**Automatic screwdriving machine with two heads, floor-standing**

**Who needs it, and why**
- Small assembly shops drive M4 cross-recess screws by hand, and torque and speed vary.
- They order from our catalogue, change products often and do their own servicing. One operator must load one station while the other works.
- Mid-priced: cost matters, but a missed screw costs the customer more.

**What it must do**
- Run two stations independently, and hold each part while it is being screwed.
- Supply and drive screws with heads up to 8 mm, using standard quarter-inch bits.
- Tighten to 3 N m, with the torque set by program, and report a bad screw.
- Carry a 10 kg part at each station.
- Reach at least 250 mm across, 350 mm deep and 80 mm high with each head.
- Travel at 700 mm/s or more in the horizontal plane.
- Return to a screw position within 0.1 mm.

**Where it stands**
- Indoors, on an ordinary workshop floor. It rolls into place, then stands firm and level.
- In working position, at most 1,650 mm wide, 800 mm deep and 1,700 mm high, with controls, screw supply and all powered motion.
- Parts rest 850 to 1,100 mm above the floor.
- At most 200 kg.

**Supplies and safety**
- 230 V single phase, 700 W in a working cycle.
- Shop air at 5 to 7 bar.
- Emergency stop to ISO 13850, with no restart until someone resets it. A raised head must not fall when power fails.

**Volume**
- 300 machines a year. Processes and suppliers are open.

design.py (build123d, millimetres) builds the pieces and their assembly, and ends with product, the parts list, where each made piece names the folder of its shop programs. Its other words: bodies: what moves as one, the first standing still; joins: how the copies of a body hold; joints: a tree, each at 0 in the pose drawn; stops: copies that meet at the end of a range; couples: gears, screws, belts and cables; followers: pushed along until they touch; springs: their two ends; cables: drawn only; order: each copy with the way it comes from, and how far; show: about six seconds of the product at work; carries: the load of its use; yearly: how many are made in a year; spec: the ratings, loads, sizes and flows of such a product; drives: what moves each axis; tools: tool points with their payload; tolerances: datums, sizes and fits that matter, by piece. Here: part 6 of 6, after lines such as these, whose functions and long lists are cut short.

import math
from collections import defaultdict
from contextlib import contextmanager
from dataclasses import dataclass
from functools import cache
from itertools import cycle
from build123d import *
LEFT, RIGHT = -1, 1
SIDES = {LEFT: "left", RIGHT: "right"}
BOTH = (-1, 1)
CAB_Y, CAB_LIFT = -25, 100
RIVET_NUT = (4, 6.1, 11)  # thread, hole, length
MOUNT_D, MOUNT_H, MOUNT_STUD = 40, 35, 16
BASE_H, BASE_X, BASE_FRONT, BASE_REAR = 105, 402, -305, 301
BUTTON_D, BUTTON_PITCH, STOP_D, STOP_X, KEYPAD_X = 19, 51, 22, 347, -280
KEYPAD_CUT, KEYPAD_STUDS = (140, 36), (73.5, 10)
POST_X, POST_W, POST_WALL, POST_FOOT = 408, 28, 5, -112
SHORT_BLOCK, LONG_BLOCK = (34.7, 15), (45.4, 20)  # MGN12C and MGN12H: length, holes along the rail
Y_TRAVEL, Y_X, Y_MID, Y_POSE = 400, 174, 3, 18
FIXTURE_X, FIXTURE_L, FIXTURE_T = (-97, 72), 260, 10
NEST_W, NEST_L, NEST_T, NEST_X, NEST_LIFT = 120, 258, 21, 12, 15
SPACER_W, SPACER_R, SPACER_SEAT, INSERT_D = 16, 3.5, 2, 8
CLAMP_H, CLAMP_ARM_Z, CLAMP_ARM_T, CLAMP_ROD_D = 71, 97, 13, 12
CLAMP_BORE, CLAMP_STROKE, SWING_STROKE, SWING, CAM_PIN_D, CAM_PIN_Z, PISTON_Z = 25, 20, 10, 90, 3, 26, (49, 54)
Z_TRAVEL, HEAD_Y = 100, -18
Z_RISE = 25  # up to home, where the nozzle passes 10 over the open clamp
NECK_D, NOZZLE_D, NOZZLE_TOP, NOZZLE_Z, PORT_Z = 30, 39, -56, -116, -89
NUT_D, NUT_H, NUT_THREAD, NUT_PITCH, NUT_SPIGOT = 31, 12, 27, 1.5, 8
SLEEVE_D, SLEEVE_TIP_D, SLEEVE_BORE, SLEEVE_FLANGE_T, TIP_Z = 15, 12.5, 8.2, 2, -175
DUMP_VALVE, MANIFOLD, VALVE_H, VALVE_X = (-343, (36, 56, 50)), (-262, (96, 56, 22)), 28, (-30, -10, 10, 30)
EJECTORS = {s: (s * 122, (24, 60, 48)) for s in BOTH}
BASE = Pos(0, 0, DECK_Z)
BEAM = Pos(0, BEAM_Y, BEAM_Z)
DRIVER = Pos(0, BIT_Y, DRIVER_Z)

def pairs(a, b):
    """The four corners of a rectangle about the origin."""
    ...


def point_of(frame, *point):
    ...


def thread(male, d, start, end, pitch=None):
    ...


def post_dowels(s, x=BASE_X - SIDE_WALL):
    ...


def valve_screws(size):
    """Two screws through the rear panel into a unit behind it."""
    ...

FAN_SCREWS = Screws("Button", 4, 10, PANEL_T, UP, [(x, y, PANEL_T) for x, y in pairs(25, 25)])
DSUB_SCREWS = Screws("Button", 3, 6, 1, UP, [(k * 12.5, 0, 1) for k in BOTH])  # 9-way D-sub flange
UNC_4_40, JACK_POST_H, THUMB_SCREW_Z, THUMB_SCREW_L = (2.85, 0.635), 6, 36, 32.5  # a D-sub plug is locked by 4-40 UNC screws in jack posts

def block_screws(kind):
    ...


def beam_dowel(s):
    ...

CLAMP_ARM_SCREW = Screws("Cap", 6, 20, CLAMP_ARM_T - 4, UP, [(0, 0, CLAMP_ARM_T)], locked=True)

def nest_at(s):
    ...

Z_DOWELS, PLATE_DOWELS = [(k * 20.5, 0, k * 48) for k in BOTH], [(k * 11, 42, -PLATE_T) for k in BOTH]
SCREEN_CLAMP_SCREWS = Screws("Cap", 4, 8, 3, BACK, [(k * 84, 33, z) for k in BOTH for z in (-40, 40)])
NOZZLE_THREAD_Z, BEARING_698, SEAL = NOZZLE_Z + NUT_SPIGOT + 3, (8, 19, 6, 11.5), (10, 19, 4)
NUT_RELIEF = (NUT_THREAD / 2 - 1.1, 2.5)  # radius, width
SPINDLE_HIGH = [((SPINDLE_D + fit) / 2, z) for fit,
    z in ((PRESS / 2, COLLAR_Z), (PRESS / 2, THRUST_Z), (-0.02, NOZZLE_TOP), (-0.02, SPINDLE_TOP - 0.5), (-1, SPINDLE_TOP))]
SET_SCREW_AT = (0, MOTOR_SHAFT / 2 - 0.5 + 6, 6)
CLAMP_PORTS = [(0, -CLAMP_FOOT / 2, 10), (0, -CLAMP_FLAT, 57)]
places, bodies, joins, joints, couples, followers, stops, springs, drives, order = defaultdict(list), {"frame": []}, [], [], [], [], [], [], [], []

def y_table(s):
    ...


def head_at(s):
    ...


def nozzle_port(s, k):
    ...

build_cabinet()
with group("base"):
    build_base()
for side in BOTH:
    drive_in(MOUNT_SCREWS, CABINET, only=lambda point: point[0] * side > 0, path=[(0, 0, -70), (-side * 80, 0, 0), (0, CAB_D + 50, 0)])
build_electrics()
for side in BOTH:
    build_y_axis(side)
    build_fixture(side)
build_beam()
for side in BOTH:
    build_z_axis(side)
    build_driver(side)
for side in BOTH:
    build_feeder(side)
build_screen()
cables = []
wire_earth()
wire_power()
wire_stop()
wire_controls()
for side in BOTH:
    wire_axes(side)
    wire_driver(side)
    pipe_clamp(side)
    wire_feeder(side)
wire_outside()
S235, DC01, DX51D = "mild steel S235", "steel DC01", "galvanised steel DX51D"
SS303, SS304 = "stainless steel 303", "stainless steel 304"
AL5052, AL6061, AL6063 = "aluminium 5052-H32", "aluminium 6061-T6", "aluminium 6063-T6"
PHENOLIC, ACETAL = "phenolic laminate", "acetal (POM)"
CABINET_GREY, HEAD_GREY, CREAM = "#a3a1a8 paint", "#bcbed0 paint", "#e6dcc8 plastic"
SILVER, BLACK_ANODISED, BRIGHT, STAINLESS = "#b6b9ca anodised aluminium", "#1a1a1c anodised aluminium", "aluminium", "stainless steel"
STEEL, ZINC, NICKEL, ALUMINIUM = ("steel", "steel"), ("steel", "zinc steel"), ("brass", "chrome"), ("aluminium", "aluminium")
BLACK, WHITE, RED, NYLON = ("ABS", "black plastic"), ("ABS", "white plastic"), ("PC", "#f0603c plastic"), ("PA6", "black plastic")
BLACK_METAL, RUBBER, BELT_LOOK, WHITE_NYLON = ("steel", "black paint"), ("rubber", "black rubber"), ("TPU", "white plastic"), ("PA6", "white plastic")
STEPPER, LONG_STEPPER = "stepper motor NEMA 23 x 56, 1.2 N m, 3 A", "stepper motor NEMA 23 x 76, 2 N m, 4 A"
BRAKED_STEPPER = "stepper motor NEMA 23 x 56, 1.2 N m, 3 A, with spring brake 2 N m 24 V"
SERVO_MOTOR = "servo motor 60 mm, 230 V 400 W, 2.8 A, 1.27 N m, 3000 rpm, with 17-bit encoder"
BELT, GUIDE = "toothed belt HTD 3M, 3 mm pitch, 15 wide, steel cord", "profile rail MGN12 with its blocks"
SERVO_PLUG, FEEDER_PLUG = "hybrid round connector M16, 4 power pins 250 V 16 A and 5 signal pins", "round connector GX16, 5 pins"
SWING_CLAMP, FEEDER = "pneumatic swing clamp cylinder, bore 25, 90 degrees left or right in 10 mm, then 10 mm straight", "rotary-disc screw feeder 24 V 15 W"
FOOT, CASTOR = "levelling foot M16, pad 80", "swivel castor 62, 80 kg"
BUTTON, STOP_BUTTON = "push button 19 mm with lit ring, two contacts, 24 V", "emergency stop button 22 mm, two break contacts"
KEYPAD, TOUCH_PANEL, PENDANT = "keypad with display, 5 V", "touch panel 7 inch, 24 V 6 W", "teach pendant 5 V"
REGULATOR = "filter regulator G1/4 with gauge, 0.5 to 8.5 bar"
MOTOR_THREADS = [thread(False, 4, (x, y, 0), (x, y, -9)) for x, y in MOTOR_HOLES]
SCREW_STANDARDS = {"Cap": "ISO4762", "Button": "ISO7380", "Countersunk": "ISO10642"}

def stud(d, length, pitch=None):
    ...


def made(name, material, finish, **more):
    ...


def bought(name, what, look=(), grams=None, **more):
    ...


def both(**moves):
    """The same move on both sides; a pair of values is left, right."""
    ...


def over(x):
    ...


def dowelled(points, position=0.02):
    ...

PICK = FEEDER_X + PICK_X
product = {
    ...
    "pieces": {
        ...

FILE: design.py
        **made("Castor plate", S235, CABINET_GREY),
        **made("Left side rail", AL6063, SILVER),
        **made("Right side rail", AL6063, SILVER),
        **made("Cross bar", AL6061, BRIGHT),
        **made("Bottom plate", S235, "zinc steel"),
        **made("Rear panel", AL5052, SILVER),
        **made("Left deck", AL6061, SILVER),
        **made("Right deck", AL6061, SILVER),
        **made("Fascia", AL6063, SILVER),
        **made("Fascia cap", SS304, STAINLESS),
        **made("Fascia block", AL6061, BRIGHT),
        **made("Regulator bracket", SS304, STAINLESS),
        **made("Left post", AL6063, SILVER),
        **made("Right post", AL6063, SILVER),
        **made("Post pad", AL6061, SILVER),
        **made("Post cap", SS304, STAINLESS),
        **made("Beam", AL6063, SILVER),
        **made("Motor hatch", AL5052, SILVER),
        **made("Beam cover", AL6063, SILVER),
        **made("Cover spacer", AL6061, SILVER),
        **made("Middle post", AL6061, BRIGHT),
        **made("Left end plate", SS304, STAINLESS),
        **made("Right end plate", SS304, STAINLESS),
        **made("Chain tray", SS304, STAINLESS),
        **made("X motor plate", AL6061, BRIGHT),
        **made("X carriage", AL6061, BRIGHT),
        **made("Belt jaw", AL6061, BRIGHT),
        **made("Belt backing", AL6061, BRIGHT),
        **made("Home flag", SS304, STAINLESS),
        **made("Y body", AL6063, SILVER),
        **made("Y cover", AL6063, SILVER),
        **made("Y end plate", SS304, STAINLESS),
        **made("Y saddle", AL6063, BRIGHT),
        **made("Table", AL6061, BRIGHT),
        **made("Riser", AL6061, BRIGHT),
        **made("Left fixture plate", PHENOLIC, "#b5622d plastic"),
        **made("Right fixture plate", PHENOLIC, "#b5622d plastic"),
        **made("Nest spacer", PHENOLIC, "#8a4528 plastic"),
        **made("Nest", ACETAL, CREAM),
        **made("Clamp arm", AL6061, BRIGHT),
        **made("Clamp tip", ACETAL, CREAM),
        **made("Y chain shelf", DX51D, "zinc steel"),
        **made("Z body", AL6061, BRIGHT),
        **made("Z slide", AL6061, BRIGHT),
        **made("Z cap", AL6061, SILVER),
        **made("Z guard", SS304, STAINLESS),
        **made("Z cover", DC01, HEAD_GREY),
        **made("Z rear plate", DC01, HEAD_GREY),
        **made("X chain shelf", DX51D, "zinc steel"),
        **made("Float lug", AL6061, BRIGHT),
        **made("Float spring", "spring steel", "steel"),
        **made("Nozzle spring", SS304, STAINLESS),
        **made("Driver bracket", AL6061, BRIGHT),
        **made("Nozzle clamp", AL6061, BRIGHT),
        **made("Servo plate", AL6061, BRIGHT),
        **made("Servo cover base", AL6061, BLACK_ANODISED),
        **made("Servo cover", AL6063, "#6ea653 anodised aluminium"),
        **made("Servo cover cap", AL6061, BLACK_ANODISED),
        **made("Nozzle body", SS303, STAINLESS, threads=[thread(False, NUT_THREAD, (0, 0, NOZZLE_Z), (0, 0, NOZZLE_THREAD_Z), NUT_PITCH)]),
        **made("Nozzle nut", "brass C360", "nickel", threads=[thread(True, NUT_THREAD, (0, 0, NOZZLE_Z + NUT_SPIGOT), (0, 0, NOZZLE_Z + NUT_RELIEF[1]), NUT_PITCH)]),
        **made("Nozzle sleeve", SS303, STAINLESS),
        **made("Spindle", SS303, STAINLESS),
        **made("Bit ring", "stainless spring steel 301", STAINLESS, flexible=True),
        **made("Inner bearing spacer", SS303, STAINLESS),
        **made("Outer bearing spacer", SS303, STAINLESS),
        **made("Shelf leg", AL6061, BRIGHT),
        **made("Lower shelf", AL6061, BRIGHT),
        **made("Shelf standoff", AL6061, BRIGHT),
        **made("Upper shelf", AL6061, BRIGHT),
        **made("Feeder stop", AL6061, BRIGHT),
        **made("Shoulder bracket", AL6061, SILVER),
        **made("Top arm bar", AL6061, SILVER),
        **made("Bottom arm bar", AL6061, SILVER),
        **made("Forearm", AL6061, SILVER),
        **made("Wrist bracket", AL6061, SILVER),
        **made("Screen box", DC01, "#bdbab2 paint"),
        **made("Screen lid", AL5052, "#bdbab2 paint"),
        **made("Pendant cradle", AL5052, BLACK_ANODISED),
        **made("Interface board", "FR4", "green"),
        **bought("Set screw with thread lock", "ISO4026 M4x6"),
        **bought("Dowel", "ISO2338 4x8"),
        **bought("Diamond pin", "diamond locating pin 4 x 8, hardened", STEEL),
        **bought("Long dowel", "ISO2338 6x30"),
        **bought("Threaded insert", "steel threaded insert M5, outside M8 x 1, 8 long", ZINC,
            threads=[thread(male, d, (0, 0, 0), (0, 0, FIXTURE_T - SPACER_SEAT), pitch) for male, d, pitch in ((True, INSERT_D, 1), (False, 5, 0.8))]),
        **bought("Sheet grommet", "grommet for a 12 mm hole in 1.5 mm sheet", RUBBER),
        **bought("Wall grommet", "grommet for a 12 mm hole in an 8 mm wall", RUBBER),
        **bought("Nut M3", "ISO4032 M3"),
        **bought("Nut M4", "ISO4032 M4"),
        **bought("Nut M5", "ISO4032 M5"),
        **bought("Thin nut M16", "ISO4035 M16"),
        **bought("Lock nut M8", "ISO7040 M8"),
        **bought("Nylon washer", "NYLON M8"),
        **bought("Board standoff", "STANDOFF M3x12"),
        **bought("Clinch nut", "CLINCH M3"),
        **bought("Earth stud", "STUD M4x10"),
        **bought("Toothed washer", "toothed lock washer DIN 6798 A4.3", ZINC),
        **bought("Rivet nut", "rivet nut M4 with small head, for a 2 mm wall", ZINC, threads=[thread(False, 4, (0, 0, 0), (0, 0, RIVET_NUT[2]))]),
        **bought("Tapping screw 2.9x9.5", "TAPPING 2.9x9.5"),
        **bought("Oval grommet", "oval grommet for a 12 x 36 slot in 1.5 mm sheet", RUBBER),
        **bought("Cable tie", "cable tie 3.6 x 100", WHITE_NYLON),
        **bought("Long cable tie", "cable tie 3.6 x 140", WHITE_NYLON),
        **bought("Cable clip", "self-adhesive cable clip 16 x 16", WHITE_NYLON),
        **bought("Idler bearing inner", "BEARING 625"),
        **bought("Idler bearing outer", "BEARING 625"),
        **bought("Spindle bearing inner", "BEARING 698"),
        **bought("Spindle bearing outer", "BEARING 698"),
        **bought("Shim ring 1", "shim ring 5 x 8 x 1", STEEL),
        **bought("Shim ring 2", "shim ring 5 x 8 x 2", STEEL),
        **bought("Shoulder screw with thread lock", "shoulder screw ISO 7379 6 x 50, M5", STEEL, threads=[stud(5, 9.5)]),
        **bought("Long buffer", "urethane buffer 12 x 25 with M3 stud, 90 N/mm", RUBBER, threads=[stud(3, 5)]),
        **bought("Short buffer", "urethane buffer 8 x 7 with M3 stud", RUBBER, threads=[stud(3, 5)]),
        **bought("X motor", STEPPER, BLACK_METAL, 520, threads=MOTOR_THREADS),
        **bought("Y motor", LONG_STEPPER, BLACK_METAL, 880, threads=MOTOR_THREADS),
        **bought("Z motor", BRAKED_STEPPER, BLACK_METAL, 950, threads=MOTOR_THREADS),
        **bought("X rotor", STEPPER, STEEL, 190),
        **bought("Y rotor", LONG_STEPPER, STEEL, 210),
        **bought("Z rotor", BRAKED_STEPPER, STEEL, 190),
        **bought("Pulley", "toothed pulley HTD 3M, 24 teeth, bore 8", ALUMINIUM, threads=[thread(False, 4, (0, 4, SET_SCREW_AT[2]), (0, 10, SET_SCREW_AT[2]))]),
        **bought("Idler", "toothed idler HTD 3M, 24 teeth, bore 16", ALUMINIUM),
        **bought("X belt", BELT, BELT_LOOK),
        **bought("Y belt", BELT, BELT_LOOK),
        **bought("Z belt", BELT, BELT_LOOK),
        **bought("X rail", GUIDE, STEEL),
        **bought("Y rail", GUIDE, STEEL),
        **bought("Z rail", GUIDE, STEEL),
        **bought("Float rail", GUIDE, STEEL),
        **bought("Short block", GUIDE, STEEL, 34, threads=block_screws(SHORT_BLOCK).threads(3.8)),
        **bought("Long block", GUIDE, STEEL, 54, threads=block_screws(LONG_BLOCK).threads(3.8)),
        **bought("Home sensor", "optical slot sensor, home switch, 24 V NPN", BLACK),
        **bought("X drag chain", "drag chain 14 x 25, R50", NYLON),
        **bought("Y drag chain", "drag chain 11 x 15, R55", NYLON),
        **bought("X chain bracket", "end bracket for drag chain 14 x 25", NYLON),
        **bought("Y chain bracket", "end bracket for drag chain 11 x 15", NYLON),
        **bought("Servo motor", SERVO_MOTOR, BLACK_METAL, 980),
        **bought("Servo rotor", SERVO_MOTOR, STEEL, 320),
        **bought("Coupling", "clamp-type disc coupling 32 x 30, bores 14 and 8, 6 N m", ALUMINIUM),
        **bought("Bit", "cross-recess power bit PH2 x 75, ISO 1173 E 6.3", STEEL),
        **bought("Bit ball", "BALL 2.5"),
        **bought("Shaft seal", "radial shaft seal 10 x 19 x 4, NBR", ("rubber NBR", "black rubber")),
        **bought("Float sensor", "inductive proximity sensor 8 x 8 in a brass case, side sensing, 2 mm on all metals, 24 V NPN", NICKEL),
        **bought("Elbow fitting", "push-in elbow 4 mm, M5", BLACK, threads=[stud(5, 4)]),
        **bought("Metal elbow fitting", "push-in elbow 4 mm, M5, nickel-plated", NICKEL, threads=[stud(5, 4)]),
        **bought("Deck fitting", "push-in fitting 4 mm, M5", STEEL, threads=[stud(5, 3.5)]),
        **bought("Flow control", "straight push-in fitting 4 mm, M5, with one-way flow control, meter-out", NICKEL, threads=[stud(5, 3.5)]),
        **bought("Y fitting", "push-in Y connector 6-4-4", BLACK),
        **bought("Vacuum filter", "in-line vacuum filter 6 mm with holder", WHITE),
        **bought("Servo socket", SERVO_PLUG, NICKEL, threads=[stud(16, 5, 1)]),
        **bought("Servo plug", SERVO_PLUG, BLACK),
        **bought("Feeder socket", FEEDER_PLUG, NICKEL, threads=[stud(16, 5, 1)]),
        **bought("Feeder plug", FEEDER_PLUG, NICKEL),
        **bought("Swing clamp", SWING_CLAMP, ALUMINIUM, threads=[thread(False, 5, (x, y, z), (x, y + 5, z)) for x, y, z in CLAMP_PORTS]),
        **bought("Swing clamp piston", SWING_CLAMP, ALUMINIUM),
        **bought("Swing clamp guide pin", SWING_CLAMP, STEEL),
        **bought("Swing clamp rod", SWING_CLAMP, STEEL, threads=[thread(False, 6, (0, 0, CLAMP_ARM_Z + 4), (0, 0, CLAMP_ARM_Z - 10))]),
        **bought("Feeder body", FEEDER, ("steel", "#d4d4e2 paint"), 3600),
        **bought("Feeder side", FEEDER, ("steel", "#1b1c1d paint")),
        **bought("Feeder screw", FEEDER, STEEL),
        **bought("Feeder lid", FEEDER, ("PC", "#8c8474 plastic")),
        **bought("Feeder rail", FEEDER, STEEL, 150),
        **bought("Feeder disc", FEEDER, ("steel", "blackened steel")),
        **bought("Feeder brush", FEEDER, STEEL),
        **bought("Feeder counter", FEEDER, ("ABS", "#2f4060 plastic")),
        **bought("Feeder digits", FEEDER, RED),
        **bought("Feeder switch", FEEDER, BLACK),
        **bought("Foot pad", FOOT, ("PA6", "#26262c plastic")),
        **bought("Foot stem", FOOT, ZINC, threads=[thread(True, 16, (0, 0, CAB_LIFT + 40), (0, 0, 48))]),
        **bought("Castor fork", CASTOR, ZINC, 260),
        **bought("Castor wheel", CASTOR, ("PA6", "#7a2a2a plastic")),

        **bought("Rubber mount", "rubber mount 40 x 35, M8 stud and thread, 60 kg", RUBBER,
            threads=[thread(False, 8, (0, 0, 0), (0, 0, 16)), thread(True, 8, (0, 0, MOUNT_H), (0, 0, MOUNT_H + MOUNT_STUD))]),
        **bought("Button", BUTTON, ("stainless steel", STAINLESS), 25, threads=[stud(BUTTON_D, 28, 1)]),
        **bought("Green ring", BUTTON, ("PC", "#35d9a5 plastic")),
        **bought("Red ring", BUTTON, RED),
        **bought("Button nut", "panel nut M19 x 1", NICKEL, threads=[thread(False, BUTTON_D, (0, 0, 0), (0, 0, 3), 1)]),
        **bought("Stop button body", STOP_BUTTON, ("PA6", "#e8a51c plastic"), threads=[stud(STOP_D, 42, 1)]),
        **bought("Stop button", STOP_BUTTON, ("PA6", "#d8404a plastic")),
        **bought("Stop button nut", "panel nut M22 x 1", BLACK, threads=[thread(False, STOP_D, (0, 0, 0), (0, 0, 5), 1)]),
        **bought("Keypad", KEYPAD, BLACK, threads=[thread(True, 3, (x, y, 0), (x, y, -9)) for x, y in pairs(*KEYPAD_STUDS)]),
        **bought("Keypad key", KEYPAD, ("PET", "#4f86d0 plastic")),
        **bought("Keypad display", KEYPAD, WHITE),
        **bought("Touch panel", TOUCH_PANEL, BLACK, 650, threads=SCREEN_CLAMP_SCREWS.threads(7)),
        **bought("Touch glass", TOUCH_PANEL, ("PC", "#7fc4ee plastic")),
        **bought("Panel clamp", "mounting clamp of the touch panel", NYLON),
        **bought("Strain relief bush", "snap-in strain relief grommet for a 12 mm hole and a 5 mm lead", NYLON),
        **bought("Pendant", PENDANT, BLACK, 380),
        **bought("Pendant glass", PENDANT, WHITE),
        **bought("D-sub socket", "D-sub socket 9-way", NICKEL),
        **bought("Pendant plug", "D-sub plug 9-way with hood", BLACK),
        **bought("Jack post", "D-sub jack post, 4-40 UNC inside, M3 outside", NICKEL,
            threads=[stud(3, DSUB_SCREWS.length), thread(False, UNC_4_40[0], (0, 0, JACK_POST_H), (0, 0, 1), UNC_4_40[1])]),
        **bought("Thumb screw", "D-sub thumb screw 4-40 UNC", BLACK_METAL,
            threads=[thread(True, UNC_4_40[0], (0, 0, 6 - THUMB_SCREW_L), (0, 0, -THUMB_SCREW_L), UNC_4_40[1])]),
        **bought("Ferrite", "ferrite bead for a 5 mm cable", BLACK),
        **bought("Mains switch", "rocker switch, two poles, 250 V 16 A", BLACK),
        **bought("Mains inlet", "IEC C14 inlet with filter and fuse 250 V 10 A", BLACK),
        **bought("Fan", "fan 60 x 15, 24 V 2 W", BLACK, threads=FAN_SCREWS.threads(15)),
        **bought("Motor supply", "power supply 230 V to 48 V 12.5 A", ALUMINIUM, 950),
        **bought("Logic supply", "power supply 230 V to 24 V 4.5 A", ALUMINIUM, 340),
        **bought("Brake chopper", "brake chopper for a 48 V rail, switching at 56 V, with resistor 10 ohm", ALUMINIUM, 300),
        **bought("Motion controller", "motion controller for screwdriving, 6 axes and 2 torque channels, 24 V", BLACK_METAL, 700),
        **bought("Stepper drive", "microstepping drive 20-80 V 5.6 A", BLACK_METAL, 280),
        **bought("Servo drive", "servo drive 230 V 400 W, 2.8 A, 8.4 A peak, with torque mode and brake resistor", BLACK_METAL, 800),
        **bought("Dump valve", "soft-start dump valve 3/2, G1/4, solenoid 24 V 3 W", ALUMINIUM, 260, threads=valve_screws(DUMP_VALVE[1]).threads(9)),
        **bought("Valve manifold", "manifold with four 5/2 solenoid valves 24 V 3 W", ALUMINIUM, 620, threads=valve_screws(MANIFOLD[1]).threads(9)),
        **bought("Vacuum ejector", "vacuum ejector with vacuum switch 24 V", WHITE, 120, threads=valve_screws(EJECTORS[LEFT][1]).threads(9)),
        **bought("Cable sleeve", "sleeved grommet for a 63 mm hole in a 4 mm wall", RUBBER),
        **bought("DIN rail", "DIN rail 35 x 7.5", ZINC),
        **bought("Circuit breaker", "circuit breaker, two poles, 230 V C8", WHITE, 220),
        **bought("Contactor", "contactor 12 A with mirror contact, coil 24 V", WHITE, 230),
        **bought("Safety relay", "safety relay 24 V, two channels, monitored reset, instant and delayed contacts", ("PA6", "#e8c41c plastic"), 260),
        **bought("Terminal block", "terminal block, 8 ways, 32 A", ("PA6", "grey plastic"), 100),
        **bought("Fuse block", "distribution block with six fuses 5 A", ("PA6", "grey plastic"), 130),
        **bought("Earth tag", "ring terminal M4 for the earth wire", NICKEL),
        **bought("Regulator", REGULATOR, BLACK, 190,
            threads=[thread(True, 30, (0, 0, 0), (0, 0, 12), 1.5), thread(False, 28, (0, 0, -44), (0, 0, -38), 1.5),
            thread(False, 10, (-19, 0, -24), (-12, 0, -24), 1)]),
        **bought("Regulator bowl", REGULATOR, ("PC", "clear"), 30, threads=[thread(True, 28, (0, 0, -44), (0, 0, -38), 1.5)]),
        **bought("Regulator gauge", REGULATOR, BLACK, threads=[thread(True, 10, (-19, 0, -24), (-12, 0, -24), 1)]),
        **bought("Regulator nut", "panel nut M30 x 1.5", ("PA6", "#d8404a plastic"), threads=[thread(False, 30, (0, 0, 0), (0, 0, 7), 1.5)]),
        **{name: {"bought": f"{SCREW_STANDARDS[name.split()[0]]} {name.split()[2]}", "finish": "blackened steel" if name == CLAMP_ARM_SCREW.name else STAINLESS}
            for name in places if name.split()[0] in SCREW_STANDARDS and " screw M" in name},
    },
    "bodies": bodies,
    "joins": joins,
    "joints": joints,
    "stops": stops,
    "couples": couples,
    "followers": followers,
    "springs": springs,
    "drives": drives,
    "cables": cables,
    "order": order,
    "tools": [{"on": f"Bit-{k}", "at": point_of(head_at(s) * DRIVER, 0, 0, TIP_Z + 6), "payload_kg": 0.01} for k, s in enumerate(BOTH, 1)]
    + [{"on": f"Nest-{k}", "at": point_of(y_table(s) * nest_at(s), 0, 0, NEST_T), "payload_kg": 10} for k, s in enumerate(BOTH, 1)],
    "carries": [{"on": [f"Nest-{k}"], "newtons": 170} for k in (1, 2)],  # a 10 kg workpiece and the bit's thrust
    "tolerances": {
        "X carriage": dowelled((x, HEAD_Y + 2, z) for x, _, z in Z_DOWELS),
        "Z body": dowelled((x, -2, z) for x, _, z in Z_DOWELS),
        "Beam": dowelled([(x - 2 * s, y, z) for s in BOTH for x, y, z in [beam_dowel(s)]], 0.2),
        "together": [["Beam", f"{SIDES[s].title()} post"] for s in BOTH],  # reamed with the beam on its ledges, set square to the Y rails
        **{f"{SIDES[s].title()} side rail": dowelled(post_dowels(s, BASE_X - 2)) for s in BOTH},
        **{f"{SIDES[s].title()} post": dowelled(point_of(BEAM.inverse() * BASE, *p) for p in post_dowels(s, POST_X + 2)) for s in BOTH},
        "Driver bracket": dowelled((x, y, z - 2) for x, y, z in PLATE_DOWELS),
        "Servo plate": dowelled((x, y, z + 2) for x, y, z in PLATE_DOWELS),
    },
    "show": [
        {"move": both(Y=-200, Z=Z_RISE), "seconds": 0.8},
        {"move": both(clamp=SWING_STROKE, X=over(PICK)), "seconds": 1.6, "steady": True},
        {"move": both(clamp=CLAMP_STROKE), "seconds": 0.25},
        {"move": both(Y=75), "seconds": 0.8},
        {"move": both(Z=-42.5), "seconds": 0.35},
        {"move": both(Z=Z_RISE), "seconds": 0.35},
        {"move": both(X=over(Y_X + NEST_X)), "seconds": 0.6},
        {"move": both(Z=-69), "seconds": 0.45},
        {"move": both(Z=-75, spindle=-3080, nozzle=6), "seconds": 0.9, "steady": True},
        {"move": both(Z=Z_RISE, nozzle=0), "seconds": 0.45},
        {"move": both(X=over(135), Y=-200, clamp=SWING_STROKE), "seconds": 0.8},
        {"move": both(clamp=0), "seconds": 1.6, "steady": True},
    ],
    "spec": {
        "grams": 165000,
        "volts": 230,
        "watts": 700,
        "flows": [{"of": "air", "bar": 0.7, "in": point_of(head_at(s) * DRIVER, 0, SLEEVE_BORE / 2 - 0.7, TIP_Z + 2), "out": point_of(nozzle_port(s, s), 0, 14, 17)}
            for s in BOTH],  # 0.7 bar below the air outside
    },
}
